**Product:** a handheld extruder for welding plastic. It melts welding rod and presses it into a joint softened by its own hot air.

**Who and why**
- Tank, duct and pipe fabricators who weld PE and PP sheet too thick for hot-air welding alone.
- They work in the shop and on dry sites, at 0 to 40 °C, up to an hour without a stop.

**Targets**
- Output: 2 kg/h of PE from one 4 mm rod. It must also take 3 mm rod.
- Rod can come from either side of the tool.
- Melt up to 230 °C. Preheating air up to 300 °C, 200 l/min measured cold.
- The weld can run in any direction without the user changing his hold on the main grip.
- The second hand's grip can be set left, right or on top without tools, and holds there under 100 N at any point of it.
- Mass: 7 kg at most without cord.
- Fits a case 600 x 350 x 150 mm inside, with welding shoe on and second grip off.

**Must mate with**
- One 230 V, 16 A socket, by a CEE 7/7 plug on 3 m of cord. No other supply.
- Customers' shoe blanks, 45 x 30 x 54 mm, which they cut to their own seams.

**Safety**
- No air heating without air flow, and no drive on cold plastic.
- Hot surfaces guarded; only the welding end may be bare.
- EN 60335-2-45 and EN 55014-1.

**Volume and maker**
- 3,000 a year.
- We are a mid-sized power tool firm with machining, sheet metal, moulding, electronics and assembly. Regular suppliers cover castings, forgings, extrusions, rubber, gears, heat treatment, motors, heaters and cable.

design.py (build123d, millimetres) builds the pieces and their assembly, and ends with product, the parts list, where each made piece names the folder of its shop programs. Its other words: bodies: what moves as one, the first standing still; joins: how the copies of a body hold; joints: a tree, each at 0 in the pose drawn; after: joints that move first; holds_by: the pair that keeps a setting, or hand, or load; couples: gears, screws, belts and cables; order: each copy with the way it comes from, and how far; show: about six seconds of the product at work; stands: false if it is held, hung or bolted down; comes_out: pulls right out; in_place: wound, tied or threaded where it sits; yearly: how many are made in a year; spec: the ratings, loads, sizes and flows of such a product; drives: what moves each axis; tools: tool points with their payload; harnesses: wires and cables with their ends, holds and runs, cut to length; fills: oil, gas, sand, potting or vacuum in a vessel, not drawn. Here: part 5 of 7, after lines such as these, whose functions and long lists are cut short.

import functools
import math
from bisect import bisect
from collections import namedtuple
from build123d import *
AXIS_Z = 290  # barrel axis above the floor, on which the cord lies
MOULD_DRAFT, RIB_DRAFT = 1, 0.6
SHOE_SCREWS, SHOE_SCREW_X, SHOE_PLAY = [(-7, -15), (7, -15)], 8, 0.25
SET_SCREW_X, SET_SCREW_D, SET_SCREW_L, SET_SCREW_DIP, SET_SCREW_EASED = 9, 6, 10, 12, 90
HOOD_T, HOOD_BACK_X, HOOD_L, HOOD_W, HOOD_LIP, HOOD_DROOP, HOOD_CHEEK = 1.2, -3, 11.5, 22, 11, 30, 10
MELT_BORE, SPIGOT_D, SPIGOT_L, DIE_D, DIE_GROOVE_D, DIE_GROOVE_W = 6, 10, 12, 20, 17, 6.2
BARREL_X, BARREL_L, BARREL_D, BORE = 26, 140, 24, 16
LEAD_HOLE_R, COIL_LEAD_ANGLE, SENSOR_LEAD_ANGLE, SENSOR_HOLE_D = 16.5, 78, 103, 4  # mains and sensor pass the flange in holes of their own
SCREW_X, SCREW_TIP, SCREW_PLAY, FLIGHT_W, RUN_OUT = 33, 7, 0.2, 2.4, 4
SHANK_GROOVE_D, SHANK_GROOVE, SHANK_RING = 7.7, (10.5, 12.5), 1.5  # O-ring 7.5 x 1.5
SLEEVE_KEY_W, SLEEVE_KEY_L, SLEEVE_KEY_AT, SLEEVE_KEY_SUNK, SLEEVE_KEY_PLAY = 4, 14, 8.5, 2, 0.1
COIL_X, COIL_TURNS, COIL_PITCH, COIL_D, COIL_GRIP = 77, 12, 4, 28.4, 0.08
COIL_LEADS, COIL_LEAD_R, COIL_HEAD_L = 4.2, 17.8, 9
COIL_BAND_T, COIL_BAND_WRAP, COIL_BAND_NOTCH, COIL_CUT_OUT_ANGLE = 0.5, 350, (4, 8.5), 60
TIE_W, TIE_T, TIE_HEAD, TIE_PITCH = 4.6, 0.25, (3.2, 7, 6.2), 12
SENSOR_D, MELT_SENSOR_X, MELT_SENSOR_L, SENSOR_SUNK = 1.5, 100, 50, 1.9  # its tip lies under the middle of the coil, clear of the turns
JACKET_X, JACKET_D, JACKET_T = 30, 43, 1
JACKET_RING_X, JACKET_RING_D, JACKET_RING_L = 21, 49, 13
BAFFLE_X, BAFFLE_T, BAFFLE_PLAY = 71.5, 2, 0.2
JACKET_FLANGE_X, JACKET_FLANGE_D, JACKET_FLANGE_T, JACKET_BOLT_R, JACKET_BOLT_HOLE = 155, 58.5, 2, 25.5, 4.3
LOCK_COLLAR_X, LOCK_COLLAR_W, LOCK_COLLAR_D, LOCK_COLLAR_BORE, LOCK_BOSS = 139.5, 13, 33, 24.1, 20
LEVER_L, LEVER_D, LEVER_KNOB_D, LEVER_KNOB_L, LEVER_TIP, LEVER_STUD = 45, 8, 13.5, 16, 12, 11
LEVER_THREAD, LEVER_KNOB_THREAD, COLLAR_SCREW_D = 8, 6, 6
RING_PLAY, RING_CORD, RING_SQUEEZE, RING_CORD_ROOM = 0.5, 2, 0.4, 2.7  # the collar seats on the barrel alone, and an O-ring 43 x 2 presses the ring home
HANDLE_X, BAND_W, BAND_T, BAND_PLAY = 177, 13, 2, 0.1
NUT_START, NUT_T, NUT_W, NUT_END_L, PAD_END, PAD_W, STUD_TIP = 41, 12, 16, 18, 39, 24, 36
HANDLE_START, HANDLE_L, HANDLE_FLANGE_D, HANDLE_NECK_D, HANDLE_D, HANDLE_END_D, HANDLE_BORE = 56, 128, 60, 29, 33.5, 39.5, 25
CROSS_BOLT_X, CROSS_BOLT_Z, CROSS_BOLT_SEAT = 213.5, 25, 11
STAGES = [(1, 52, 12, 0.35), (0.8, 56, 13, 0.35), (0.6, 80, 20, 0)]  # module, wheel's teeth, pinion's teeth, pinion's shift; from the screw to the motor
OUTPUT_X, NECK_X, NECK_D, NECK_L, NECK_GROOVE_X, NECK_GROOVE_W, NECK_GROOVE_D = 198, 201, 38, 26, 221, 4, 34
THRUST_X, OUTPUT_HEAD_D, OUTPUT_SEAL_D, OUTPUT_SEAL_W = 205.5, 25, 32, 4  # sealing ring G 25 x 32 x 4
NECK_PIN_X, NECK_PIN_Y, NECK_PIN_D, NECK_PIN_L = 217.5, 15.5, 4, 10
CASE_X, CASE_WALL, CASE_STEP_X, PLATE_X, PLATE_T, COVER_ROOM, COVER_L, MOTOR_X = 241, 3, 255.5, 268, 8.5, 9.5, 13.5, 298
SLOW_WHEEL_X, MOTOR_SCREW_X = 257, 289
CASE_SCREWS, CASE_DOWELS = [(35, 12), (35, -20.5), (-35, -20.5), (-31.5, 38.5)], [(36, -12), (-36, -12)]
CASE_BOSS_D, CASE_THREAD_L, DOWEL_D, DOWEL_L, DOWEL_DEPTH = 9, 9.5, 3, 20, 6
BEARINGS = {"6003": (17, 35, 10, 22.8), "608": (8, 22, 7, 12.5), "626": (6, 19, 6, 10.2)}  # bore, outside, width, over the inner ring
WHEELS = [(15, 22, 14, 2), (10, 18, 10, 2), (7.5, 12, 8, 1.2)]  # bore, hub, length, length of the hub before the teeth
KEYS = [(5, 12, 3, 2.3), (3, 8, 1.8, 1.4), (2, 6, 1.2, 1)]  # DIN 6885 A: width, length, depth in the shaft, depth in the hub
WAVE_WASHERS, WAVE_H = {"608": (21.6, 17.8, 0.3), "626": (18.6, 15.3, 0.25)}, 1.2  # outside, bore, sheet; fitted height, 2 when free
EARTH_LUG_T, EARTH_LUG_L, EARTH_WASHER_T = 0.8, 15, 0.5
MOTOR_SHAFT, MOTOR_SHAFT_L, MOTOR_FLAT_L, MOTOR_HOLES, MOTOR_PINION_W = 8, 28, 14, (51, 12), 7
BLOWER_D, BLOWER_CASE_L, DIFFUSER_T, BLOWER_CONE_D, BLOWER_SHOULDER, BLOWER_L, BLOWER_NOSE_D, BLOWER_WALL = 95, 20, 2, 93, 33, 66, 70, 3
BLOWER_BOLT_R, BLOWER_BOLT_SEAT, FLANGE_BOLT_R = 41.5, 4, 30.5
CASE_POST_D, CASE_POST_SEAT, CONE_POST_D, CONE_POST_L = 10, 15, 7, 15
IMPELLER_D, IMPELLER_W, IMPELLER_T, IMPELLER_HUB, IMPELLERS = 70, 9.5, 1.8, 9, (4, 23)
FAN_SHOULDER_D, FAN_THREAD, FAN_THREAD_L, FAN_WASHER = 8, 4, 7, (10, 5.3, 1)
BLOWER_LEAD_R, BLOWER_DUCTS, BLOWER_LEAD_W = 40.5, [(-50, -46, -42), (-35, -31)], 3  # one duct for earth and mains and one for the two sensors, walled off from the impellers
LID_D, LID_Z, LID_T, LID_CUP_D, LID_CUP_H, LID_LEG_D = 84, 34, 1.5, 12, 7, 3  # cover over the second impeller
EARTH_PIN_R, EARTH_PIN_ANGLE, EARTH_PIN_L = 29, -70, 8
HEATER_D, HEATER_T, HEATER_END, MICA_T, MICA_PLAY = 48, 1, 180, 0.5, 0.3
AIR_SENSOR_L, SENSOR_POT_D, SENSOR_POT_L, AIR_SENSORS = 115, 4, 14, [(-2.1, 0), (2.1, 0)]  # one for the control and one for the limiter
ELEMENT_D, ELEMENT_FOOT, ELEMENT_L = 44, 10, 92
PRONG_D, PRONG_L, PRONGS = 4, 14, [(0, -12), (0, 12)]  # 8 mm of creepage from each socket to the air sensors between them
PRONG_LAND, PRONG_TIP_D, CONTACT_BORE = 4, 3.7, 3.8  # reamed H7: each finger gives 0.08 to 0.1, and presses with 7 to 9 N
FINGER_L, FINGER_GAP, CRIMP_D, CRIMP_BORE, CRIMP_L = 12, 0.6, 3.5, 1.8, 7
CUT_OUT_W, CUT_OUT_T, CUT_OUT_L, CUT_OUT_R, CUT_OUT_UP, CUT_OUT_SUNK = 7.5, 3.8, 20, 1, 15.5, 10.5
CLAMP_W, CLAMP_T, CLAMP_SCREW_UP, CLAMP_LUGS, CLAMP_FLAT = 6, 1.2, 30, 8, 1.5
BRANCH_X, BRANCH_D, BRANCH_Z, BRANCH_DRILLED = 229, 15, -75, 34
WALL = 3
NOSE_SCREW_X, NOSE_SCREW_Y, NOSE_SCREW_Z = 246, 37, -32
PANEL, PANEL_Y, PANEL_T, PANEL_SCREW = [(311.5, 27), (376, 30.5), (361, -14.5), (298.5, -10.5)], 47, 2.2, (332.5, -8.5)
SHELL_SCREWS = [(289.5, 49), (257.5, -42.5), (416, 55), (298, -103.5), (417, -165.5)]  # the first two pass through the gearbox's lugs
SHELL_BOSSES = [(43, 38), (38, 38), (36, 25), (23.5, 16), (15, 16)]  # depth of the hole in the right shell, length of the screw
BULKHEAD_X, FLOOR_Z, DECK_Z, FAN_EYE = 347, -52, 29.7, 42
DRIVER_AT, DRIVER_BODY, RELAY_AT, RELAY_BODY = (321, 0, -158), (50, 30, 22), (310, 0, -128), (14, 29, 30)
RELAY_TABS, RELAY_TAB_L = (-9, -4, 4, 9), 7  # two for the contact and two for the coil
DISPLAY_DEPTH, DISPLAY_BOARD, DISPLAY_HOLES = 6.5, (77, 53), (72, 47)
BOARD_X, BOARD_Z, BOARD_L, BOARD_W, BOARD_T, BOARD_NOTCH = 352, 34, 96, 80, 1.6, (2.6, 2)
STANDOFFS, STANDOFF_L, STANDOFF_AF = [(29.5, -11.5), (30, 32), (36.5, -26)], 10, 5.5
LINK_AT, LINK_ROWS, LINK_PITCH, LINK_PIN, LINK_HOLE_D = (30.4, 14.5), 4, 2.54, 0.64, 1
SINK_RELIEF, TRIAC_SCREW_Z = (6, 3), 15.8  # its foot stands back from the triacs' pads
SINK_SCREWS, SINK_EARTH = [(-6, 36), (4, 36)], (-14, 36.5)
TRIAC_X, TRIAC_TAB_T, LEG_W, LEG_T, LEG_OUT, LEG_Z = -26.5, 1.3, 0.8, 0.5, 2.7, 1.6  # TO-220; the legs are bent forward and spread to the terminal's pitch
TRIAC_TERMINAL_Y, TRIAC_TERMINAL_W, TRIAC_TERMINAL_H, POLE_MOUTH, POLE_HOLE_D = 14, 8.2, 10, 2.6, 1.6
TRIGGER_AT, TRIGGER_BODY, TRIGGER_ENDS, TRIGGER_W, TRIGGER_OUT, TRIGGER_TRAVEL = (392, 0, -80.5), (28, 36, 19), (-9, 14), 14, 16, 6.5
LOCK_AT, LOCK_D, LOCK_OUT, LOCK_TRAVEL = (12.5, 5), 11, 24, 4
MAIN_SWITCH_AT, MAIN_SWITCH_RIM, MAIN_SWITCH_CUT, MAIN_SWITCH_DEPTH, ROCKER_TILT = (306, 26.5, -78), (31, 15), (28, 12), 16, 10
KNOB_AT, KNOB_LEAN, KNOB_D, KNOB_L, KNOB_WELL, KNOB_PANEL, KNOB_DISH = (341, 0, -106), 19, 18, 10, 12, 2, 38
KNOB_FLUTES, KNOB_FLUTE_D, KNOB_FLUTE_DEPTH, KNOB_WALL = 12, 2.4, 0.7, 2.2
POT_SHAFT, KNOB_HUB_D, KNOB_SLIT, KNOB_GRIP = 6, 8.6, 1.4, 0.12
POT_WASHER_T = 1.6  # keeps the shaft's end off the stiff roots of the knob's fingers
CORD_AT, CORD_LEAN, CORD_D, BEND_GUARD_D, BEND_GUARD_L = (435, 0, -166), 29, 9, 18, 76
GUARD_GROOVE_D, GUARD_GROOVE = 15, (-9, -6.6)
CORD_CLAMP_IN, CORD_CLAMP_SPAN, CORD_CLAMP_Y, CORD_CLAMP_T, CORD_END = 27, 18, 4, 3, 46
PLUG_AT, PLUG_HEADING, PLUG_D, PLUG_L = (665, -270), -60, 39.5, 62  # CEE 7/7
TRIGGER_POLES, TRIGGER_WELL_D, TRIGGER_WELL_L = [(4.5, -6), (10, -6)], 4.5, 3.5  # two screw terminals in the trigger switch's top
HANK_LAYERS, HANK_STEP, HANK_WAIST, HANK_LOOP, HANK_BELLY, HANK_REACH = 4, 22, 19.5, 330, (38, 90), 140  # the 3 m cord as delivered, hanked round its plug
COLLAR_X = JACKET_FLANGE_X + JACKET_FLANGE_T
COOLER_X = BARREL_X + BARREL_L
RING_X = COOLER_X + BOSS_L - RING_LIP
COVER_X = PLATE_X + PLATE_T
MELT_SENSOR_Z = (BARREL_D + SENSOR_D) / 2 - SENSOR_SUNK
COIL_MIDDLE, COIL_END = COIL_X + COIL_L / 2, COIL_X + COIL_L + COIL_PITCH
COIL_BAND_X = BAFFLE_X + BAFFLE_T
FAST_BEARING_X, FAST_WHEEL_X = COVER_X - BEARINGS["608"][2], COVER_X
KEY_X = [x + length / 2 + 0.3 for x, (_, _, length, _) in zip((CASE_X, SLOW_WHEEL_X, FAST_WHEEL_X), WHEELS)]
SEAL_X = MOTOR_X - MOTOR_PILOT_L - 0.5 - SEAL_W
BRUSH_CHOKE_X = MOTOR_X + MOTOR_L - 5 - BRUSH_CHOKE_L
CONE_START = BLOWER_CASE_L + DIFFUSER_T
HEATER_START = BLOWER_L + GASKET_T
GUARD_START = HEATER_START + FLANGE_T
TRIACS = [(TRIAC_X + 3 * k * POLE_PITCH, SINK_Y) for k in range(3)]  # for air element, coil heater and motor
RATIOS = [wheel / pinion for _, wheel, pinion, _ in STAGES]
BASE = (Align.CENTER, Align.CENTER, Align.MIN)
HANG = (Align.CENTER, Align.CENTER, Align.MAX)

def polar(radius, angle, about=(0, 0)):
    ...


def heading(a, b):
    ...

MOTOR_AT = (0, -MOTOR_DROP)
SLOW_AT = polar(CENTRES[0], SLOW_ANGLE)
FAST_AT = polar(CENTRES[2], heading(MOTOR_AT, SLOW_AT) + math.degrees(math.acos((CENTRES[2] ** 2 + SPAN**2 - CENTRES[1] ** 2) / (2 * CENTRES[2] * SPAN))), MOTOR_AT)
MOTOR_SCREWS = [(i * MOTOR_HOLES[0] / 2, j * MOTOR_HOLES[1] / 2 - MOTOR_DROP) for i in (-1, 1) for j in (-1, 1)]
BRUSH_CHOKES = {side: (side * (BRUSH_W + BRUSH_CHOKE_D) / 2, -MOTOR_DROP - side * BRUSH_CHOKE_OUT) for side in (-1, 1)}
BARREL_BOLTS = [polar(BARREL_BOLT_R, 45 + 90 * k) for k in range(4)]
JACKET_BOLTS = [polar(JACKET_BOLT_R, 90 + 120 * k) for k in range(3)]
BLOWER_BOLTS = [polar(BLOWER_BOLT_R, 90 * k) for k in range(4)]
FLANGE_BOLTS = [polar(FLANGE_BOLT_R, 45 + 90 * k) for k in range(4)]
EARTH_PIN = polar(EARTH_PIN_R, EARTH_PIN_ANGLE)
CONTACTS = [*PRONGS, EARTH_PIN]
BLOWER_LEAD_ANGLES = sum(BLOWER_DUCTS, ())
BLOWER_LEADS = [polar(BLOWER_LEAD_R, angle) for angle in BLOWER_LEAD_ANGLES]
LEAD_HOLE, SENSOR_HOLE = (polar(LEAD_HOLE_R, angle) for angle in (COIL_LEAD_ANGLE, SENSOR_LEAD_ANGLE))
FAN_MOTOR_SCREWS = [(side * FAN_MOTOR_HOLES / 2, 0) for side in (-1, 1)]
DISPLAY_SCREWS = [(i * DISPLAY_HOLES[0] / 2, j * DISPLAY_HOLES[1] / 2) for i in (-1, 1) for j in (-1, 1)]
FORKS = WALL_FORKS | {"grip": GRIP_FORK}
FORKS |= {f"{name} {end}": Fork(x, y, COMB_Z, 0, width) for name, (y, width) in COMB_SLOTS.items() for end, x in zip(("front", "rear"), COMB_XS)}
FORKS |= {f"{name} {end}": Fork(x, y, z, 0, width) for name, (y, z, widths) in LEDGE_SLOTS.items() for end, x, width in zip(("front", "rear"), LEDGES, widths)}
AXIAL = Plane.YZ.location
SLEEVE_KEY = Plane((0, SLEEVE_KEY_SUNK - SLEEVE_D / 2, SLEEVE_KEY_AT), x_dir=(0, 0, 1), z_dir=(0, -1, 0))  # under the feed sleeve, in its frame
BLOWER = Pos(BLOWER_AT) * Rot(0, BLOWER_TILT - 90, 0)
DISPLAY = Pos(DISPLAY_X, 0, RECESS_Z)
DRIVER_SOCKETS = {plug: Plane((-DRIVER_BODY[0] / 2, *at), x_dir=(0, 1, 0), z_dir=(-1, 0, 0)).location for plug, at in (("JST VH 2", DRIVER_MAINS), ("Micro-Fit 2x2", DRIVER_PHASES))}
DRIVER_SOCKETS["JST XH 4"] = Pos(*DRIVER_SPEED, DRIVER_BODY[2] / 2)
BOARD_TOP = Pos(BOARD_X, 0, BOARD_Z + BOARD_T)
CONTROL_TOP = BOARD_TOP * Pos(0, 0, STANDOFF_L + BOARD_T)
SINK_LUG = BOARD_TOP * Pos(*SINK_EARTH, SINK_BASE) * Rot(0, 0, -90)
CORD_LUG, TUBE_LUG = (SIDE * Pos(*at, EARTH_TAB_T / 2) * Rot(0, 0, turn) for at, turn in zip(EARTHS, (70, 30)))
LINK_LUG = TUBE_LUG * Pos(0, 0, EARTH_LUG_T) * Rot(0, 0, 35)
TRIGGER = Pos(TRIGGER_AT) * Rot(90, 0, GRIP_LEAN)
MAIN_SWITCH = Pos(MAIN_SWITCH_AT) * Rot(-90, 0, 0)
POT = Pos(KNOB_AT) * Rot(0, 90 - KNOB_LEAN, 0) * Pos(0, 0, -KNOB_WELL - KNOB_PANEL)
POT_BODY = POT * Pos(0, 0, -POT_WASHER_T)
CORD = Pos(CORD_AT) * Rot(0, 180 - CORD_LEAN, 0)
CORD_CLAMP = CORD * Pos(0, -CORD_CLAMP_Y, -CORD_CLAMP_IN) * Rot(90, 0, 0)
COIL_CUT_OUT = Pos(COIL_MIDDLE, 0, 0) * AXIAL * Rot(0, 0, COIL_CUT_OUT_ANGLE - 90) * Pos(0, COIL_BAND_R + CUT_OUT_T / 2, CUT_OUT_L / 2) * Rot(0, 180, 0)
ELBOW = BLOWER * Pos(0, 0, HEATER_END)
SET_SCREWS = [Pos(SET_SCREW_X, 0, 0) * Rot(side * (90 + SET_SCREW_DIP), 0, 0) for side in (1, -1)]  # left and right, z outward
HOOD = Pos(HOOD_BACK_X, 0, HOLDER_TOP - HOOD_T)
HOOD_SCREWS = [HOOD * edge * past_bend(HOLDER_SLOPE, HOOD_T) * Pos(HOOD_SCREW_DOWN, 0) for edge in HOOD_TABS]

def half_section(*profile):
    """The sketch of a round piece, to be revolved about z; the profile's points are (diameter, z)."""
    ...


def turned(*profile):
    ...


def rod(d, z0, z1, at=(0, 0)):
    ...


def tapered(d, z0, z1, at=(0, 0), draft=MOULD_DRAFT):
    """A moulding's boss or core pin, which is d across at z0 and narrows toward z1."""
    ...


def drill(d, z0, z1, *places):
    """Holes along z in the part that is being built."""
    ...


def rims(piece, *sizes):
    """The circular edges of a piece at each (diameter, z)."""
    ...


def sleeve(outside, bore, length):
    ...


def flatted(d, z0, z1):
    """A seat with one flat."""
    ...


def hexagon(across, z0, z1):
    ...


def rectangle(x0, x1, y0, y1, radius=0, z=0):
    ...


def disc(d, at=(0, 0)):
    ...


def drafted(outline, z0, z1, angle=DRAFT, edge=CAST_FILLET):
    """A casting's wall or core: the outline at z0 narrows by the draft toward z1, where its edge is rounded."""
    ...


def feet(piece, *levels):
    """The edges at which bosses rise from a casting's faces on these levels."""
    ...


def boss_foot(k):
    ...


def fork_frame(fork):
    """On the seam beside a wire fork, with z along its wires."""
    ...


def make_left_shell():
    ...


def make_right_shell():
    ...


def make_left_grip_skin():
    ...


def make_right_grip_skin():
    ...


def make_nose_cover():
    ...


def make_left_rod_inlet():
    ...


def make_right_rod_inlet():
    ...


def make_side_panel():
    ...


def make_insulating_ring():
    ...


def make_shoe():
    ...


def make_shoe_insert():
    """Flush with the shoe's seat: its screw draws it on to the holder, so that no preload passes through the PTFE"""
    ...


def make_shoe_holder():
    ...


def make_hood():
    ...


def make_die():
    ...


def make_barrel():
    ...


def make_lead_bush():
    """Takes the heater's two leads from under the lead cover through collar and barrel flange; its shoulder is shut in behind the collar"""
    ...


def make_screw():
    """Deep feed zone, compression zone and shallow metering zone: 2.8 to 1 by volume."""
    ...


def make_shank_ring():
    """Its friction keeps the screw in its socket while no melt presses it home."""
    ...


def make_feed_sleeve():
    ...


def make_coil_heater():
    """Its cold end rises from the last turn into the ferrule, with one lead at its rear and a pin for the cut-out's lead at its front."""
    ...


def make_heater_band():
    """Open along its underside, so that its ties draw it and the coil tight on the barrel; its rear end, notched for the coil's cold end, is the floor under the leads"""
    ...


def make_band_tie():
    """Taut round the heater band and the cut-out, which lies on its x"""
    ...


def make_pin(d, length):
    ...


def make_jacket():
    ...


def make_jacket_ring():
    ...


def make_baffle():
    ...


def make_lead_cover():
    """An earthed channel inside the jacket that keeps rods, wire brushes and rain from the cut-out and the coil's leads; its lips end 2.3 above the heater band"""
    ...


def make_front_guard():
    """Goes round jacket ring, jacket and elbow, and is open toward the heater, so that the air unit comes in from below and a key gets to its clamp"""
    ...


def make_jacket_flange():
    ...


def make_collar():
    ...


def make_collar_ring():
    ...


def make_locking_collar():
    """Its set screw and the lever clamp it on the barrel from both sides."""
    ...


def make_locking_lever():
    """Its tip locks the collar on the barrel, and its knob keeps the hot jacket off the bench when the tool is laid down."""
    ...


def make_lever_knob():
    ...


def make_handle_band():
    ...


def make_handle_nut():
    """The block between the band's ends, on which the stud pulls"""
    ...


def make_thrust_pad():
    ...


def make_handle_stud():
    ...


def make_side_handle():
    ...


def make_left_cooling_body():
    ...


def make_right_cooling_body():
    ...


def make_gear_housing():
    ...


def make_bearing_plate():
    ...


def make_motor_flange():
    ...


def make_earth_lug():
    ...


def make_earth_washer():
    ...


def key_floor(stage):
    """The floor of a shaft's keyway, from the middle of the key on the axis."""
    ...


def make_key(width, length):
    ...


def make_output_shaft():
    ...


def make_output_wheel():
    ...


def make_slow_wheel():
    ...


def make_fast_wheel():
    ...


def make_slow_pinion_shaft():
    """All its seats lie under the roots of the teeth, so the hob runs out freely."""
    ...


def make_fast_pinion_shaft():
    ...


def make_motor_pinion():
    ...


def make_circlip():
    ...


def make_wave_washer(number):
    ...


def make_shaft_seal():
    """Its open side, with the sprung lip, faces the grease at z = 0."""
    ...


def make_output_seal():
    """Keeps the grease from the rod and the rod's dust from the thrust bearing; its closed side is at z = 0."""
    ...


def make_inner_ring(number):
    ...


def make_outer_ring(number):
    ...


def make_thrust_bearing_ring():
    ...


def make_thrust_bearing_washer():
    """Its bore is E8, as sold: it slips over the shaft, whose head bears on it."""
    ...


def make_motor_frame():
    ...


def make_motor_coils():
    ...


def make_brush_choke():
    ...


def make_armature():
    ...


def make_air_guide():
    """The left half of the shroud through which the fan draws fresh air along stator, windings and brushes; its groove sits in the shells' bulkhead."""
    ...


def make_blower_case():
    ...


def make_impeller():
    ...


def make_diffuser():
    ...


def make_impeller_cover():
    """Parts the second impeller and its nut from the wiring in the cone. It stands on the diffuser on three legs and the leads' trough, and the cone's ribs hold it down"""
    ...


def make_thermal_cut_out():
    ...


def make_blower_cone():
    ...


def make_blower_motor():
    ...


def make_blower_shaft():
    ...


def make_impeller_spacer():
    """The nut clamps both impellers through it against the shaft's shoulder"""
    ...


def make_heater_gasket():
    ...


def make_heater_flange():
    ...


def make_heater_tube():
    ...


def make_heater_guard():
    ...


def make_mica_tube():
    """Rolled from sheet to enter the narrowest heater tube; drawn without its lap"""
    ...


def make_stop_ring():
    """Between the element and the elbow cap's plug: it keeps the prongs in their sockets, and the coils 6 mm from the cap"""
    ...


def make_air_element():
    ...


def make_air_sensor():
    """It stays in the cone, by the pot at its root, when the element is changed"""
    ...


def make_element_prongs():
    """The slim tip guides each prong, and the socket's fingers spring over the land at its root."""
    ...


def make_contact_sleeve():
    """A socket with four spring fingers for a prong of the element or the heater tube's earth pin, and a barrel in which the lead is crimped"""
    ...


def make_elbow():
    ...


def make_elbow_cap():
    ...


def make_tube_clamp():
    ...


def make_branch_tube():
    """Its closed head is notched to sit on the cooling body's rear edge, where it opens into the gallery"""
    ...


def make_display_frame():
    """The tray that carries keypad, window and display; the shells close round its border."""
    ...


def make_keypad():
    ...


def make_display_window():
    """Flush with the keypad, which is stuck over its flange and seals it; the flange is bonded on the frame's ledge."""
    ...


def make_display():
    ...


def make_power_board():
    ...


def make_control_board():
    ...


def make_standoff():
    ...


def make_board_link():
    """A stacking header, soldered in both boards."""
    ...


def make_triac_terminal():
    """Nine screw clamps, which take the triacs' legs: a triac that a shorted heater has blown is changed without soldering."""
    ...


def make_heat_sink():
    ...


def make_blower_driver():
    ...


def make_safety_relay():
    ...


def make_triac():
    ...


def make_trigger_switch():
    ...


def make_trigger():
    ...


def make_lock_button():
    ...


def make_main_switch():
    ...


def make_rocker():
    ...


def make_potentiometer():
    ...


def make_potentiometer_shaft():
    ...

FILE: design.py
def make_air_knob():
    hollow = KNOB_L - KNOB_WALL
    with BuildPart() as knob:
        add(drafted(disc(KNOB_D), 0, KNOB_L))
        with PolarLocations((KNOB_D + KNOB_FLUTE_D) / 2 - KNOB_FLUTE_DEPTH, KNOB_FLUTES, 180 / KNOB_FLUTES):
            add(tapered(KNOB_FLUTE_D, KNOB_L, 0), mode=Mode.SUBTRACT)
        add([flatted(POT_SHAFT - KNOB_GRIP, 0, hollow), tapered(KNOB_D - 2 * KNOB_WALL, 0, hollow).cut(tapered(KNOB_HUB_D, hollow, 0))], mode=Mode.SUBTRACT)
        with PolarLocations(0, 2, 45, 180):
            add(drafted(Face.make_rect(KNOB_SLIT, KNOB_HUB_D + 1), 0, hollow, MOULD_DRAFT, 0), mode=Mode.SUBTRACT)  # the hub's four fingers spring on the shaft
        with Locations((0, 0, KNOB_L)), PolarLocations(5.5, 6):
            Box(3, 0.8, 0.6, mode=Mode.SUBTRACT)  # ticks of the air scale
    return knob.part


def make_bend_guard():
    d, tip, (start, end) = BEND_GUARD_D, BEND_GUARD_D - 4.5, GUARD_GROOVE
    with BuildPart() as guard:
        revolve(half_section((CORD_D, -12), (d + 1, -12), (d + 1, start), (GUARD_GROOVE_D, start), (GUARD_GROOVE_D, end), (d, end), (d, 6), (tip, BEND_GUARD_L), (CORD_D, BEND_GUARD_L)), Axis.Z)
        fillet(rims(guard, (tip, BEND_GUARD_L), (d + 1, -12)), 0.8)
    return guard.part


def make_cord_clamp():
    """Its feet seat on the shell's posts when its rib has squeezed the cord"""
    posts = [(side * CORD_CLAMP_SPAN / 2, 0) for side in (-1, 1)]
    with BuildPart() as clamp:
        with BuildSketch():
            SlotCenterToCenter(CORD_CLAMP_SPAN, 8)
        extrude(amount=CORD_CLAMP_T)
        add([tapered(6.5, 0, -CORD_CLAMP_Y, at) for at in posts] + [drafted(rectangle(-4, 4, -0.8, 0.8, 0.6), 0, -0.8, edge=0.2)])
        fillet(feet(clamp, 0), 0.5)
        drill(3.2, -CORD_CLAMP_Y, CORD_CLAMP_T, *posts)
    return clamp.part


def make_plug():
    with BuildPart() as plug:
        with BuildSketch():
            Circle(18.4)
            with GridLocations(36.8, 0, 2, 1):
                Rectangle(5, 5.4, mode=Mode.SUBTRACT)
            with GridLocations(0, 40.4, 1, 2):
                Rectangle(9, 10, mode=Mode.SUBTRACT)
        extrude(amount=17.5)
        add([rod(PLUG_D, 17.5, 21.5), turned((0, 30), (15, 30), (CORD_D + 2, PLUG_L), (0, PLUG_L))])
        with BuildSketch(Plane.XY.offset(21.5)):
            Circle(PLUG_D / 2)
        with BuildSketch(Plane.XY.offset(38)):
            RectangleRounded(22, 15, 6)
        loft()
    return plug.part


def make_plug_contacts():
    with BuildPart() as contacts:
        with GridLocations(19, 0, 2, 1):
            Cylinder(2.4, 19, align=HANG)
        fillet(contacts.edges().group_by(Axis.Z)[0], 1.7)
        with Locations((0, 0, 1)), GridLocations(0, 31.2, 1, 2):
            Box(5, 0.8, 16.5, align=BASE)  # earth strips
    return contacts.part


# ---------------------------------------------------------------- fasteners

CAP_HEADS = {3: (5.5, 2.5), 4: (7, 3), 5: (8.5, 4)}  # head, key


@functools.cache
def make_cap_screw(d, length):
    across, key = CAP_HEADS[d]
    with BuildPart() as screw:
        add([rod(d, -length, 0), rod(across, 0, d)])
        chamfer(screw.edges().group_by(Axis.Z)[0] + screw.edges().group_by(Axis.Z)[-1], d / 10)
        add(hexagon(key, 0.45 * d, d), mode=Mode.SUBTRACT)
    return screw.part


@functools.cache
def make_button_screw(d, length):
    with BuildPart() as screw:
        add(turned((0, -length), (d, -length), (d, 0), (1.9 * d, 0), (1.9 * d, 0.1 * d), (1.5 * d, 0.38 * d), (0.85 * d, 0.55 * d), (0, 0.55 * d)))
        add(hexagon(2 * d / 3, 0.2 * d, d), mode=Mode.SUBTRACT)
    return screw.part


@functools.cache
def make_set_screw(d, length):
    with BuildPart() as screw:
        Cylinder(d / 2, length, align=HANG)
        chamfer(screw.edges().group_by(Axis.Z)[0], d / 10)
        add(hexagon(d / 2, -d / 2, 0), mode=Mode.SUBTRACT)
    return screw.part


@functools.cache
def make_tapping_screw(d, length):
    with BuildPart() as screw:
        add(turned((0, -length), (0.2 * d, -length), (d, 0.8 * d - length), (d, 0), (1.9 * d, 0), (1.9 * d, 0.48 * d), (1.3 * d, 0.83 * d), (0, 0.83 * d)))
        with Locations((0, 0, 0.4 * d)), PolarLocations(0, 2, angular_range=180):
            Box(d, 0.22 * d, d, align=BASE, mode=Mode.SUBTRACT)
    return screw.part


def make_nut(d, across, height):
    with BuildPart() as nut:
        add(hexagon(across, 0, height))
        drill(d, 0, height)
    return nut.part


def make_lock_nut(d, across, height):
    with BuildPart() as nut:
        add([hexagon(across, 0, 0.8 * d), rod(across - 0.4, 0, height)])
        fillet(nut.edges().group_by(Axis.Z)[-1], 0.5)
        drill(d, 0, height)
    return nut.part


# ---------------------------------------------------------------- assembly

TOOL = Pos(0, 0, AXIS_Z)
PLUG = Pos(*PLUG_AT, PLUG_D / 2) * Rot(0, 0, PLUG_HEADING + 180) * AXIAL


def along(x, at=(0, 0), turn=0):
    """On a line parallel to the barrel, the piece's z pointing rearward."""
    return TOOL * Pos(x, *at) * AXIAL * Rot(0, 0, turn)


def forward(x, at):
    return along(x, at) * Rot(180, 0, 0)


def from_left(y, at):
    """At x, z and y to the left of the middle plane, the piece's z pointing left."""
    return TOOL * Pos(at[0], -y, at[1]) * Rot(90, 0, 0)


def from_right(y, at):
    return TOOL * Pos(at[0], y, at[1]) * Rot(-90, 0, 0)


def on_blower(z, at=(0, 0)):
    return TOOL * BLOWER * Pos(*at, z)


def spot(frame, x=0, y=0, z=0):
    return [round(v, 4) for v in (TOOL * frame * Pos(x, y, z)).position]


def way(frame, x=0, y=0, z=0):
    return [round(v, 6) for v in (frame * Pos(x, y, z)).position - frame.position]


def meshed(stage, wheel_at, wheel_turn, pinion_at):
    """The turn at which a pinion's teeth lie in its wheel's gaps."""
    toward = heading(wheel_at, pinion_at)
    return toward + 180 + 180 / STAGES[stage][2] - (wheel_turn - toward) * RATIOS[stage]


SLOW_TURN = meshed(0, (0, 0), 0, SLOW_AT)
FAST_TURN = meshed(1, SLOW_AT, SLOW_TURN, FAST_AT)
MOTOR_TURN = meshed(2, FAST_AT, FAST_TURN, MOTOR_AT)

if __name__ == "__main__":
    side_bearings = [along(CASE_X - BEARINGS["608"][2], SLOW_AT), along(PLATE_X, SLOW_AT), along(FAST_BEARING_X, FAST_AT)]
    earths = [TOOL * lug * Pos(0, 0, EARTH_LUG_T) for lug in (CORD_LUG, LINK_LUG, SINK_LUG)]
    clamp_screw = on_blower(HEATER_END - CLAMP_W / 2, (CLAMP_SCREW_UP, 0))
    shell_screws = [from_left(boss_foot(k) + WALL, at) * make_tapping_screw(3.5, SHELL_BOSSES[k][1]) for k, at in enumerate(SHELL_SCREWS)]
    flip = Rot(180, 0, 0)
    assembly = Compound(children=[
        TOOL * make_left_shell(),  # Left shell
        TOOL * make_right_shell(),  # Right shell
        TOOL * make_left_grip_skin(),  # Left grip skin
        TOOL * make_right_grip_skin(),  # Right grip skin
        *shell_screws[:2],  # Long shell screw
        shell_screws[2],  # Rear shell screw
        *shell_screws[3:],  # Shell screw
        TOOL * make_nose_cover(),  # Nose cover
        *[forward(NOSE_SCREW_X, (side * NOSE_SCREW_Y, NOSE_SCREW_Z)) * make_tapping_screw(3.5, 16) for side in (-1, 1)],  # Nose screw
        TOOL * make_left_rod_inlet(),  # Left rod inlet
        TOOL * make_right_rod_inlet(),  # Right rod inlet
        TOOL * Pos(0, -PANEL_Y, 0) * make_side_panel(),  # Side panel
        from_left(PANEL_Y + PANEL_T, PANEL_SCREW) * make_tapping_screw(2.9, 9.5),  # Panel screw
        along(RING_X) * make_insulating_ring(),  # Insulating ring
        along(0) * make_shoe(),  # Shoe
        along(0) * make_shoe_holder(),  # Shoe holder
        *[along(0, at) * make_shoe_insert() for at in SHOE_SCREWS],  # Shoe insert
        *[along(SHOE_SCREW_X, at) * make_cap_screw(4, 20) for at in SHOE_SCREWS],  # Shoe screw
        *[TOOL * place * Pos(0, 0, DIE_GROOVE_D / 2 + SET_SCREW_L) * make_set_screw(SET_SCREW_D, SET_SCREW_L) for place in SET_SCREWS],  # Holder set screw
        TOOL * HOOD * make_hood(),  # Preheat hood
        *[TOOL * place * Pos(0, 0, HOOD_T) * make_button_screw(3, 5) for place in HOOD_SCREWS],  # Hood screw
        along(0) * make_die(),  # Die
        along(BARREL_X) * make_barrel(),  # Barrel
        *[forward(COLLAR_X, at) * make_cap_screw(4, 20) for at in BARREL_BOLTS],  # Barrel bolt
        along(SCREW_X) * make_screw(),  # Extruder screw
        along(OUTPUT_X + sum(SHANK_GROOVE) / 2) * make_shank_ring(),  # Shank O-ring
        along(COOLER_X) * make_feed_sleeve(),  # Feed sleeve
        along(COOLER_X) * SLEEVE_KEY.location * make_key(SLEEVE_KEY_W, SLEEVE_KEY_L),  # Sleeve key
        along(COIL_X, turn=COIL_LEAD_ANGLE - 90) * make_coil_heater(),  # Coil heater
        along(COIL_BAND_X, turn=COIL_LEAD_ANGLE - 90) * make_heater_band(),  # Heater band
        TOOL * COIL_CUT_OUT * make_thermal_cut_out(),  # Coil cut-out
        *[along(COIL_MIDDLE + side * TIE_PITCH / 2, turn=COIL_CUT_OUT_ANGLE) * make_band_tie() for side in (-1, 1)],  # Band tie
        along(MELT_SENSOR_X, (0, MELT_SENSOR_Z)) * make_pin(SENSOR_D, MELT_SENSOR_L),  # Melt sensor
        along(JACKET_X) * make_jacket(),  # Jacket
        along(JACKET_RING_X) * make_jacket_ring(),  # Jacket ring
        along(BAFFLE_X) * make_baffle(),  # Baffle
        along(BAFFLE_X + BAFFLE_T) * make_lead_cover(),  # Lead cover
        along(JACKET_FLANGE_X) * make_jacket_flange(),  # Jacket flange
        *[forward(JACKET_FLANGE_X, at) * make_cap_screw(4, 10) for at in JACKET_BOLTS],  # Jacket screw
        along(COLLAR_X) * make_collar(),  # Collar
        along(RING_X - (RING_CORD - RING_SQUEEZE) / 2) * make_collar_ring(),  # Collar O-ring
        along(COLLAR_X, LEAD_HOLE) * make_lead_bush(),  # Lead bush
        along(LOCK_COLLAR_X) * make_locking_collar(),  # Locking collar
        from_left(BARREL_D / 2 + 6, (LOCK_COLLAR_X, 0)) * make_set_screw(COLLAR_SCREW_D, 6),  # Collar set screw
        from_right(BARREL_D / 2, (LOCK_COLLAR_X, 0)) * make_locking_lever(),  # Locking lever
        from_right(BARREL_D / 2 + LEVER_L, (LOCK_COLLAR_X, 0)) * make_lever_knob(),  # Lever knob
        along(HANDLE_X - BAND_W / 2) * make_handle_band(),  # Handle ring
        along(HANDLE_X) * make_handle_nut(),  # Handle nut
        along(HANDLE_X - BAND_W / 2) * make_thrust_pad(),  # Thrust pad
        from_left(STUD_TIP, (HANDLE_X, 0)) * make_handle_stud(),  # Handle stud
        from_left(HANDLE_START, (HANDLE_X, 0)) * make_side_handle(),  # Side handle
        along(COOLER_X) * make_left_cooling_body(),  # Left cooling body
        along(COOLER_X) * make_right_cooling_body(),  # Right cooling body
        *[from_left(CROSS_BOLT_SEAT, (CROSS_BOLT_X, side * CROSS_BOLT_Z)) * make_cap_screw(5, 25) for side in (-1, 1)],  # Cross bolt
        along(NECK_X) * make_gear_housing(),  # Gear housing
        *[place(NECK_PIN_Y, (NECK_PIN_X, 0)) * make_pin(NECK_PIN_D, NECK_PIN_L) for place in (from_left, from_right)],  # Neck pin
        along(PLATE_X) * make_bearing_plate(),  # Bearing plate
        along(COVER_X) * make_motor_flange(),  # Motor flange
        *[along(PLATE_X - DOWEL_DEPTH, at) * make_pin(DOWEL_D, DOWEL_L) for at in CASE_DOWELS],  # Gearbox dowel
        *[along(COVER_X + COVER_L, at) * make_cap_screw(4, 30) for at in CASE_SCREWS],  # Gearbox screw
        along(OUTPUT_X) * make_output_shaft(),  # Output shaft
        along(CASE_X) * make_output_wheel(),  # Output wheel
        along(CASE_X, SLOW_AT, SLOW_TURN) * make_slow_pinion_shaft(),  # Slow pinion shaft
        along(SLOW_WHEEL_X, SLOW_AT, SLOW_TURN) * make_slow_wheel(),  # Slow wheel
        along(PLATE_X, FAST_AT, FAST_TURN) * make_fast_pinion_shaft(),  # Fast pinion shaft
        along(FAST_WHEEL_X, FAST_AT, FAST_TURN) * make_fast_wheel(),  # Fast wheel
        along(MOTOR_X - MOTOR_SHAFT_L + MOTOR_FLAT_L - MOTOR_PINION_W, MOTOR_AT, MOTOR_TURN) * make_motor_pinion(),  # Motor pinion
        along(KEY_X[0]) * key_floor(0) * make_key(*KEYS[0][:2]),  # Output key
        along(KEY_X[1], SLOW_AT, SLOW_TURN) * key_floor(1) * make_key(*KEYS[1][:2]),  # Slow key
        along(KEY_X[2], FAST_AT, FAST_TURN) * key_floor(2) * make_key(*KEYS[2][:2]),  # Fast key
        along(CASE_X + WHEELS[0][2]) * make_circlip(),  # Output circlip
        along(CASE_X - BEARINGS["608"][2] - WAVE_H, SLOW_AT) * make_wave_washer("608"),  # Slow wave washer
        along(COVER_X + COVER_ROOM + BEARINGS["626"][2], FAST_AT) * make_wave_washer("626"),  # Fast wave washer
        along(SEAL_X, MOTOR_AT) * make_shaft_seal(),  # Motor shaft seal
        along(NECK_X) * make_output_seal(),  # Output shaft seal
        along(THRUST_X) * make_thrust_bearing_ring(),  # Thrust bearing ring
        along(THRUST_X) * make_thrust_bearing_washer(),  # Thrust bearing washer
        along(CASE_X - BEARINGS["6003"][2]) * make_outer_ring("6003"),  # Output bearing outer
        along(CASE_X - BEARINGS["6003"][2]) * make_inner_ring("6003"),  # Output bearing inner
        *[place * make_outer_ring("608") for place in side_bearings],  # Countershaft bearing outer
        *[place * make_inner_ring("608") for place in side_bearings],  # Countershaft bearing inner
        along(COVER_X + COVER_ROOM, FAST_AT) * make_outer_ring("626"),  # Tail bearing outer
        along(COVER_X + COVER_ROOM, FAST_AT) * make_inner_ring("626"),  # Tail bearing inner
        along(MOTOR_X, MOTOR_AT) * make_motor_frame(),  # Motor frame
        along(MOTOR_X, MOTOR_AT) * make_motor_coils(),  # Motor coils
        *[along(BRUSH_CHOKE_X, at) * make_brush_choke() for at in BRUSH_CHOKES.values()],  # Brush choke
        along(MOTOR_X, MOTOR_AT, MOTOR_TURN) * make_armature(),  # Motor armature
        *[forward(MOTOR_SCREW_X, at) * make_cap_screw(4, 16) for at in MOTOR_SCREWS],  # Motor screw
        *[along(BULKHEAD_X, MOTOR_AT, turn) * make_air_guide() for turn in (0, 180)],  # Air guide
        *[TOOL * lug * make_earth_lug() for lug in (CORD_LUG, LINK_LUG, SINK_LUG, TUBE_LUG)],  # Earth terminal
        *[place * make_earth_washer() for place in earths],  # Earth lock washer
        *[place * Pos(0, 0, EARTH_WASHER_T) * make_button_screw(4, 8) for place in earths],  # Earth screw
        on_blower(0) * make_blower_case(),  # Blower case
        on_blower(BLOWER_CASE_L) * make_diffuser(),  # Diffuser
        on_blower(LID_Z) * make_impeller_cover(),  # Impeller cover
        on_blower(CONE_START) * make_blower_cone(),  # Blower cone
        *[on_blower(z) * make_impeller() for z in IMPELLERS],  # Impeller
        on_blower(IMPELLERS[0] + IMPELLER_W) * make_impeller_spacer(),  # Impeller spacer
        on_blower(IMPELLERS[1] + IMPELLER_W) * sleeve(*FAN_WASHER),  # Impeller washer
        on_blower(IMPELLERS[1] + IMPELLER_W + FAN_WASHER[2]) * make_lock_nut(FAN_THREAD, 7, 5),  # Impeller nut
        on_blower(0) * make_blower_motor(),  # Blower motor
        on_blower(0) * make_blower_shaft(),  # Blower motor shaft
        *[on_blower(BLOWER_WALL, at) * make_button_screw(3, 8) for at in FAN_MOTOR_SCREWS],  # Blower motor screw
        *[on_blower(CASE_POST_SEAT, at) * flip * make_tapping_screw(3.5, 16) for at in BLOWER_BOLTS[::2]],  # Blower screw
        *[on_blower(-BLOWER_BOLT_SEAT, at) * flip * make_tapping_screw(3.5, 38) for at in BLOWER_BOLTS[1::2]],  # Blower mounting screw
        *[on_blower(BLOWER_L - PRONG_L, at) * make_contact_sleeve() for at in CONTACTS],  # Contact sleeve
        on_blower(BLOWER_L - CUT_OUT_SUNK, (CUT_OUT_UP, 0)) * Rot(0, 0, 90) * make_thermal_cut_out(),  # Thermal cut-out
        on_blower(BLOWER_L) * make_air_element(),  # Air element
        on_blower(BLOWER_L) * make_element_prongs(),  # Element prongs
        *[on_blower(BLOWER_L - BLOWER_WALL, at) * make_air_sensor() for at in AIR_SENSORS],  # Air sensor
        on_blower(BLOWER_L + ELEMENT_FOOT + ELEMENT_L) * make_stop_ring(),  # Element stop ring
        on_blower(BLOWER_L) * make_heater_gasket(),  # Heater gasket
        on_blower(BLOWER_L) * make_mica_tube(),  # Mica tube
        on_blower(BLOWER_L) * make_heater_tube(),  # Heater tube
        on_blower(HEATER_START) * make_heater_flange(),  # Heater flange
        on_blower(BLOWER_L - PRONG_LAND, EARTH_PIN) * make_pin(PRONG_D, EARTH_PIN_L),  # Earth pin
        on_blower(GUARD_START) * make_heater_guard(),  # Heater guard
        *[on_blower(GUARD_START, at) * make_tapping_screw(3.5, 16) for at in FLANGE_BOLTS],  # Flange screw

        TOOL * ELBOW * make_elbow(),  # Elbow
        TOOL * ELBOW * make_elbow_cap(),  # Elbow cap
        TOOL * make_front_guard(),  # Front guard
        on_blower(HEATER_END - CLAMP_W) * make_tube_clamp(),  # Tube clamp
        clamp_screw * Rot(90, 0, 0) * Pos(0, 0, CLAMP_LUGS / 2) * make_cap_screw(3, 16),  # Clamp screw
        clamp_screw * Rot(-90, 0, 30) * Pos(0, 0, CLAMP_LUGS / 2) * make_nut(3, 5.5, 2.4),  # Clamp nut
        TOOL * Pos(BRANCH_X, 0, BRANCH_Z) * make_branch_tube(),  # Cold air hose
        TOOL * DISPLAY * make_display_frame(),  # Display frame
        TOOL * DISPLAY * make_keypad(),  # Keypad
        TOOL * DISPLAY * make_display_window(),  # Display window
        TOOL * DISPLAY * make_display(),  # Display
        *[TOOL * DISPLAY * Pos(*at, -DISPLAY_DEPTH - BOARD_T) * flip * make_tapping_screw(2.2, 6.5) for at in DISPLAY_SCREWS],  # Display screw
        TOOL * BOARD_TOP * Pos(0, 0, -BOARD_T) * make_power_board(),  # Power board
        TOOL * BOARD_TOP * Pos(TRIACS[1][0], TRIAC_TERMINAL_Y) * make_triac_terminal(),  # Triac terminal
        TOOL * BOARD_TOP * Pos(*LINK_AT) * make_board_link(),  # Stacking header
        *[TOOL * BOARD_TOP * Pos(*at) * make_standoff() for at in STANDOFFS],  # Standoff
        *[TOOL * seat * make_button_screw(3, 6) for at in STANDOFFS for seat in (BOARD_TOP * Pos(*at, -BOARD_T) * flip, CONTROL_TOP * Pos(*at))],  # Standoff screw
        TOOL * CONTROL_TOP * Pos(0, 0, -BOARD_T) * make_control_board(),  # Control board
        TOOL * BOARD_TOP * make_heat_sink(),  # Heat sink
        *[TOOL * BOARD_TOP * Pos(*at, -BOARD_T) * flip * make_button_screw(3, 6) for at in SINK_SCREWS],  # Heat sink screw
        *[TOOL * BOARD_TOP * Pos(*at) * make_triac() for at in TRIACS],  # Triac
        *[from_left(TRIAC_TAB_T - y, (BOARD_X + x, BOARD_Z + BOARD_T + TRIAC_SCREW_Z)) * make_button_screw(3, 6) for x, y in TRIACS],  # Triac screw
        TOOL * Pos(DRIVER_AT) * make_blower_driver(),  # Blower driver
        TOOL * Pos(RELAY_AT) * make_safety_relay(),  # Safety relay
        TOOL * TRIGGER * make_trigger_switch(),  # Trigger switch
        TOOL * TRIGGER * make_trigger(),  # Trigger
        TOOL * TRIGGER * Pos(*LOCK_AT) * make_lock_button(),  # Lock button
        TOOL * MAIN_SWITCH * make_main_switch(),  # Main switch
        TOOL * MAIN_SWITCH * Pos(0, 0, 1) * Rot(0, -ROCKER_TILT, 0) * make_rocker(),  # Main switch rocker
        TOOL * POT_BODY * make_potentiometer(),  # Potentiometer
        TOOL * POT_BODY * make_potentiometer_shaft(),  # Potentiometer shaft
        TOOL * POT_BODY * sleeve(14, 7.4, POT_WASHER_T),  # Potentiometer washer
        TOOL * POT * Pos(0, 0, KNOB_PANEL) * make_nut(7, 10, 2),  # Potentiometer nut
        TOOL * POT * Pos(0, 0, 8) * make_air_knob(),  # Air knob
        TOOL * CORD * make_bend_guard(),  # Bend guard
        TOOL * CORD_CLAMP * make_cord_clamp(),  # Cord clamp
        *[TOOL * CORD_CLAMP * Pos(side * CORD_CLAMP_SPAN / 2, 0, CORD_CLAMP_T) * make_tapping_screw(2.9, 13) for side in (-1, 1)],  # Cord clamp screw
        PLUG * make_plug(),  # Plug
        PLUG * make_plug_contacts(),  # Plug contacts
    ])


def made(material, finish, *names, **words):
    return {name: {"folder": name.lower().replace(" ", "_"), "material": material, "finish": finish, **words} for name in names}


def bought(what, *names, **words):
    return {name: {"bought": what, **words} for name in names}


def thread(male, d, pitch, start, end):
    return {"male": male, "d": d, "pitch": pitch, "from": list(start), "to": list(end)}


def copies(name, count):
    return [f"{name}-{k + 1}" for k in range(count)]


def put(what, side=None, travel=0):
    return {"put": [what] if isinstance(what, str) else what, **({"from": side, "travel": travel} if side else {})}


def hinge(name, at, axis, **words):
    return {"name": name, "type": "hinge", "on": "frame", "moves": name, "at": at, "axis": axis, **words}


def in_tool(x, y=0, z=0):
    return [x, y, z + AXIS_Z]


def local(frame, x=0, y=0, z=0):
    return (frame * Pos(x, y, z)).position


GREEN, BLACK, RED, ORANGE = "#1fa35a plastic", "#222226 plastic", "#b0202c plastic", "#e8803a plastic"
FRONT, REAR, LEFT, RIGHT, ABOVE, BELOW = [-1, 0, 0], [1, 0, 0], [0, -1, 0], [0, 1, 0], [0, 0, 1], [0, 0, -1]
AIR_FRONT, AIR_REAR = way(BLOWER, z=1), way(BLOWER, z=-1)
SHOE_CLAMPS = dict(zip(("left set screw", "right set screw"), SET_SCREWS))
MOTOR = "open-frame series motor 230 V 500 W with fan, stator 70 x 30, shaft 8 x 28 with flat, a suppression choke 8 uH 3 A at each brush"
FAN_MOTOR = "three-phase brushless motor for a 230 V driver, 90 W, 28 x 40, shouldered shaft 5 with flat and M4 end"
AIR_ELEMENT = "ceramic hot-air heating element 230 V 2000 W, 44 x 102, two prongs"
THRUST_BEARING = "combined needle roller and thrust ball bearing NKX 17, 17 x 26 x 25"
TRIGGER_SWITCH = "short-trigger power tool switch, 10 A 250 V, lock button"
ROCKER_SWITCH = "slim rocker switch 31 x 15, cut-out 28.2 x 12.2, 2-pole, 16 A 250 V"
POTENTIOMETER = "rotary potentiometer 16 mm, 10k linear, D shaft 15, M7"
MAINS_PLUG = "European mains plug CEE 7/7, 16 A, on 3 m of cord H07RN-F 3G1.5"


# ---------------------------------------------------------------- wiring


def placed(point):
    return [round(v, 3) for v in in_tool(*point)]


def wire_end(on, by, at, out, **words):
    return {"on": on, "by": by, "at": placed(at), "out": out, **words}


def on_board(board, reference, **words):
    return {"board": f"{board} board-1", "ref": reference, **words}


def in_socket(on, plug, mouth, **words):
    return wire_end(on, plug, mouth.position, way(mouth, z=1), row=way(mouth, x=1), **words)


def in_driver(plug, **words):
    return in_socket("Blower driver-1", plug, Pos(DRIVER_AT) * DRIVER_SOCKETS[plug], **words)


def earth_ring(on, number, lug, **words):
    return wire_end(on, "ring M4", local(lug, 0, -EARTH_LUG_L, 1.9), way(lug, y=-1), drawn=f"Earth terminal-{number}", **words)


def switch_tab(x, y):
    return wire_end("Main switch-1", "spade 6.3", local(MAIN_SWITCH, 7 * x, 3.5 * y, -MAIN_SWITCH_DEPTH - 8), LEFT, row=REAR)


def relay_tab(k, **words):
    return wire_end("Safety relay-1", "spade 4.8", Vector(RELAY_AT) + (0, RELAY_TABS[k], RELAY_BODY[2] / 2 + RELAY_TAB_L), ABOVE, row=REAR, **words)


def trigger_pole(k):
    x, z = TRIGGER_POLES[k]
    return wire_end("Trigger switch-1", "ferrule", local(TRIGGER, x, TRIGGER_BODY[1] / 2 - TRIGGER_WELL_L, z), way(TRIGGER, y=1))


def in_cone(on, by, at, z, **words):
    return wire_end(on, by, local(BLOWER, *at, z), AIR_REAR, **words)


def contact(k):
    """The lead is threaded through the cone's floor, crimped in the socket's barrel and drawn back with it."""
    name = f"Contact sleeve-{k + 1}"
    return in_cone(name, "bullet", CONTACTS[k], BLOWER_L - PRONG_L - CRIMP_L, drawn=name, fitted_in_place=True)


def air_cut_out(side):
    return in_cone("Thermal cut-out-1", "lead", (CUT_OUT_UP, side * CUT_OUT_W / 4), BLOWER_L - CUT_OUT_SUNK)


def coil_head(x, side):
    return x, *polar(side * COIL_LEADS / 2, COIL_LEAD_ANGLE - 90, polar(COIL_LEAD_R, COIL_LEAD_ANGLE))


def coil_cut_out(side):
    return wire_end("Coil cut-out-1", "lead", local(COIL_CUT_OUT, side * CUT_OUT_W / 4), REAR)


def blower_points(*points):
    return [local(BLOWER, *point) for point in points]


def into_duct(lane):
    """Along the cone's wall, over the rim of the impeller cover and down one lane of the blower's ducts."""
    return blower_points(*[(*polar(BLOWER_LEAD_R + out, BLOWER_LEAD_ANGLES[lane]), z) for out, z in ((-1.8, LID_Z + 8), (1, LID_Z - 5), (0, CONE_START))])


def duct_seal(lane):
    """A plug of silicone in the duct's mouth takes the pull off the lead's end, and keeps the blown air in."""
    return {"by": "glue", "on": "Blower case-1", "at": spot(BLOWER, *BLOWER_LEADS[lane], 0.5), "along": AIR_REAR, "after": "Blower screw-1"}


def in_fork(name, layer=0, **words):
    fork = FORKS[name]
    return {"by": "Right shell-1", "at": placed((fork.x, fork.y - layer * (fork.width + 0.8), fork.z)), "along": way(fork_frame(fork), z=1), **words}


def forks(*names, **words):
    return {name: in_fork(name, **words) for name in names}


def tie(on, at, along, **words):
    return {"tie": on, "at": placed(at), "along": along, **words}


def breakout(at, along):
    return {"at": placed(at), "along": along}


def run(*via, **words):
    """Ends and holds by name, free lengths, and points in the tool frame along which the fitter dresses the wires."""
    return {"via": [step if isinstance(step, (str, int, float)) else placed(step) for step in via], "dressed": True, **words}


def sleeved(*via):
    """In silicone-coated glass sleeving, 4 kV: the second insulation between the 5 V side and any mains lead, and a guard where leads lie on metal."""
    return run(*via, cover="sleeve")


def hank():
    """The places where a band of tape holds the cord's turns to the plug's two sides, and the way from each to the next."""
    layers = [polar((PLUG_D + CORD_D) / 2, HANK_STEP * (k - (HANK_LAYERS - 1) / 2)) for k in range(HANK_LAYERS)]
    holds, via, (wide, far) = {}, [], HANK_BELLY
    for k, (side, (x, y)) in enumerate([(side, layer) for layer in layers for side in (1, -1)], 1):
        holds[f"band {k}"] = {"by": "tape", "on": "Plug-1", "at": list(local(PLUG, side * x, y, HANK_WAIST)), "along": way(PLUG, z=-1)}
        via += [f"band {k}", HANK_LOOP, *[list(local(PLUG, side * across, y, HANK_WAIST - side * out)) for across, out in ((wide, far), (0, HANK_REACH), (-wide, far))]]
    return holds, via


HANK_HOLDS, HANK_WAY = hank()
FEED_WIRE, LOAD_WIRE, BLOWER_WIRE, SIGNAL_WIRE, SENSOR_WIRE = "2.5 mm2 PTFE", "1.5 mm2 PTFE", "0.5 mm2 PTFE", "AWG26 PTFE", "AWG28 PTFE"  # each bears what its fuse or supply lets through
GLASS_BRAID = "white sleeve"  # bare glass fibre, for 450 C
MAINS_A, AIR_A, COIL_A, MOTOR_A, BLOWER_A = 13, 8.7, 1.7, 2.2, 0.4
ON_BARREL, IN_CONE, IN_SHELL, LOOMED, BEFORE_DISPLAY = "Band tie-1", "Thermal cut-out-1", "@right shell", "Earth terminal-2", "Cord clamp screw-1"  # steps of the order
NEUTRAL_PLUG, SENSOR_PLUGS = (288, -18, -74), {"Air": (287.5, 17, -72), "Limit": (287.5, 8.5, -72)}
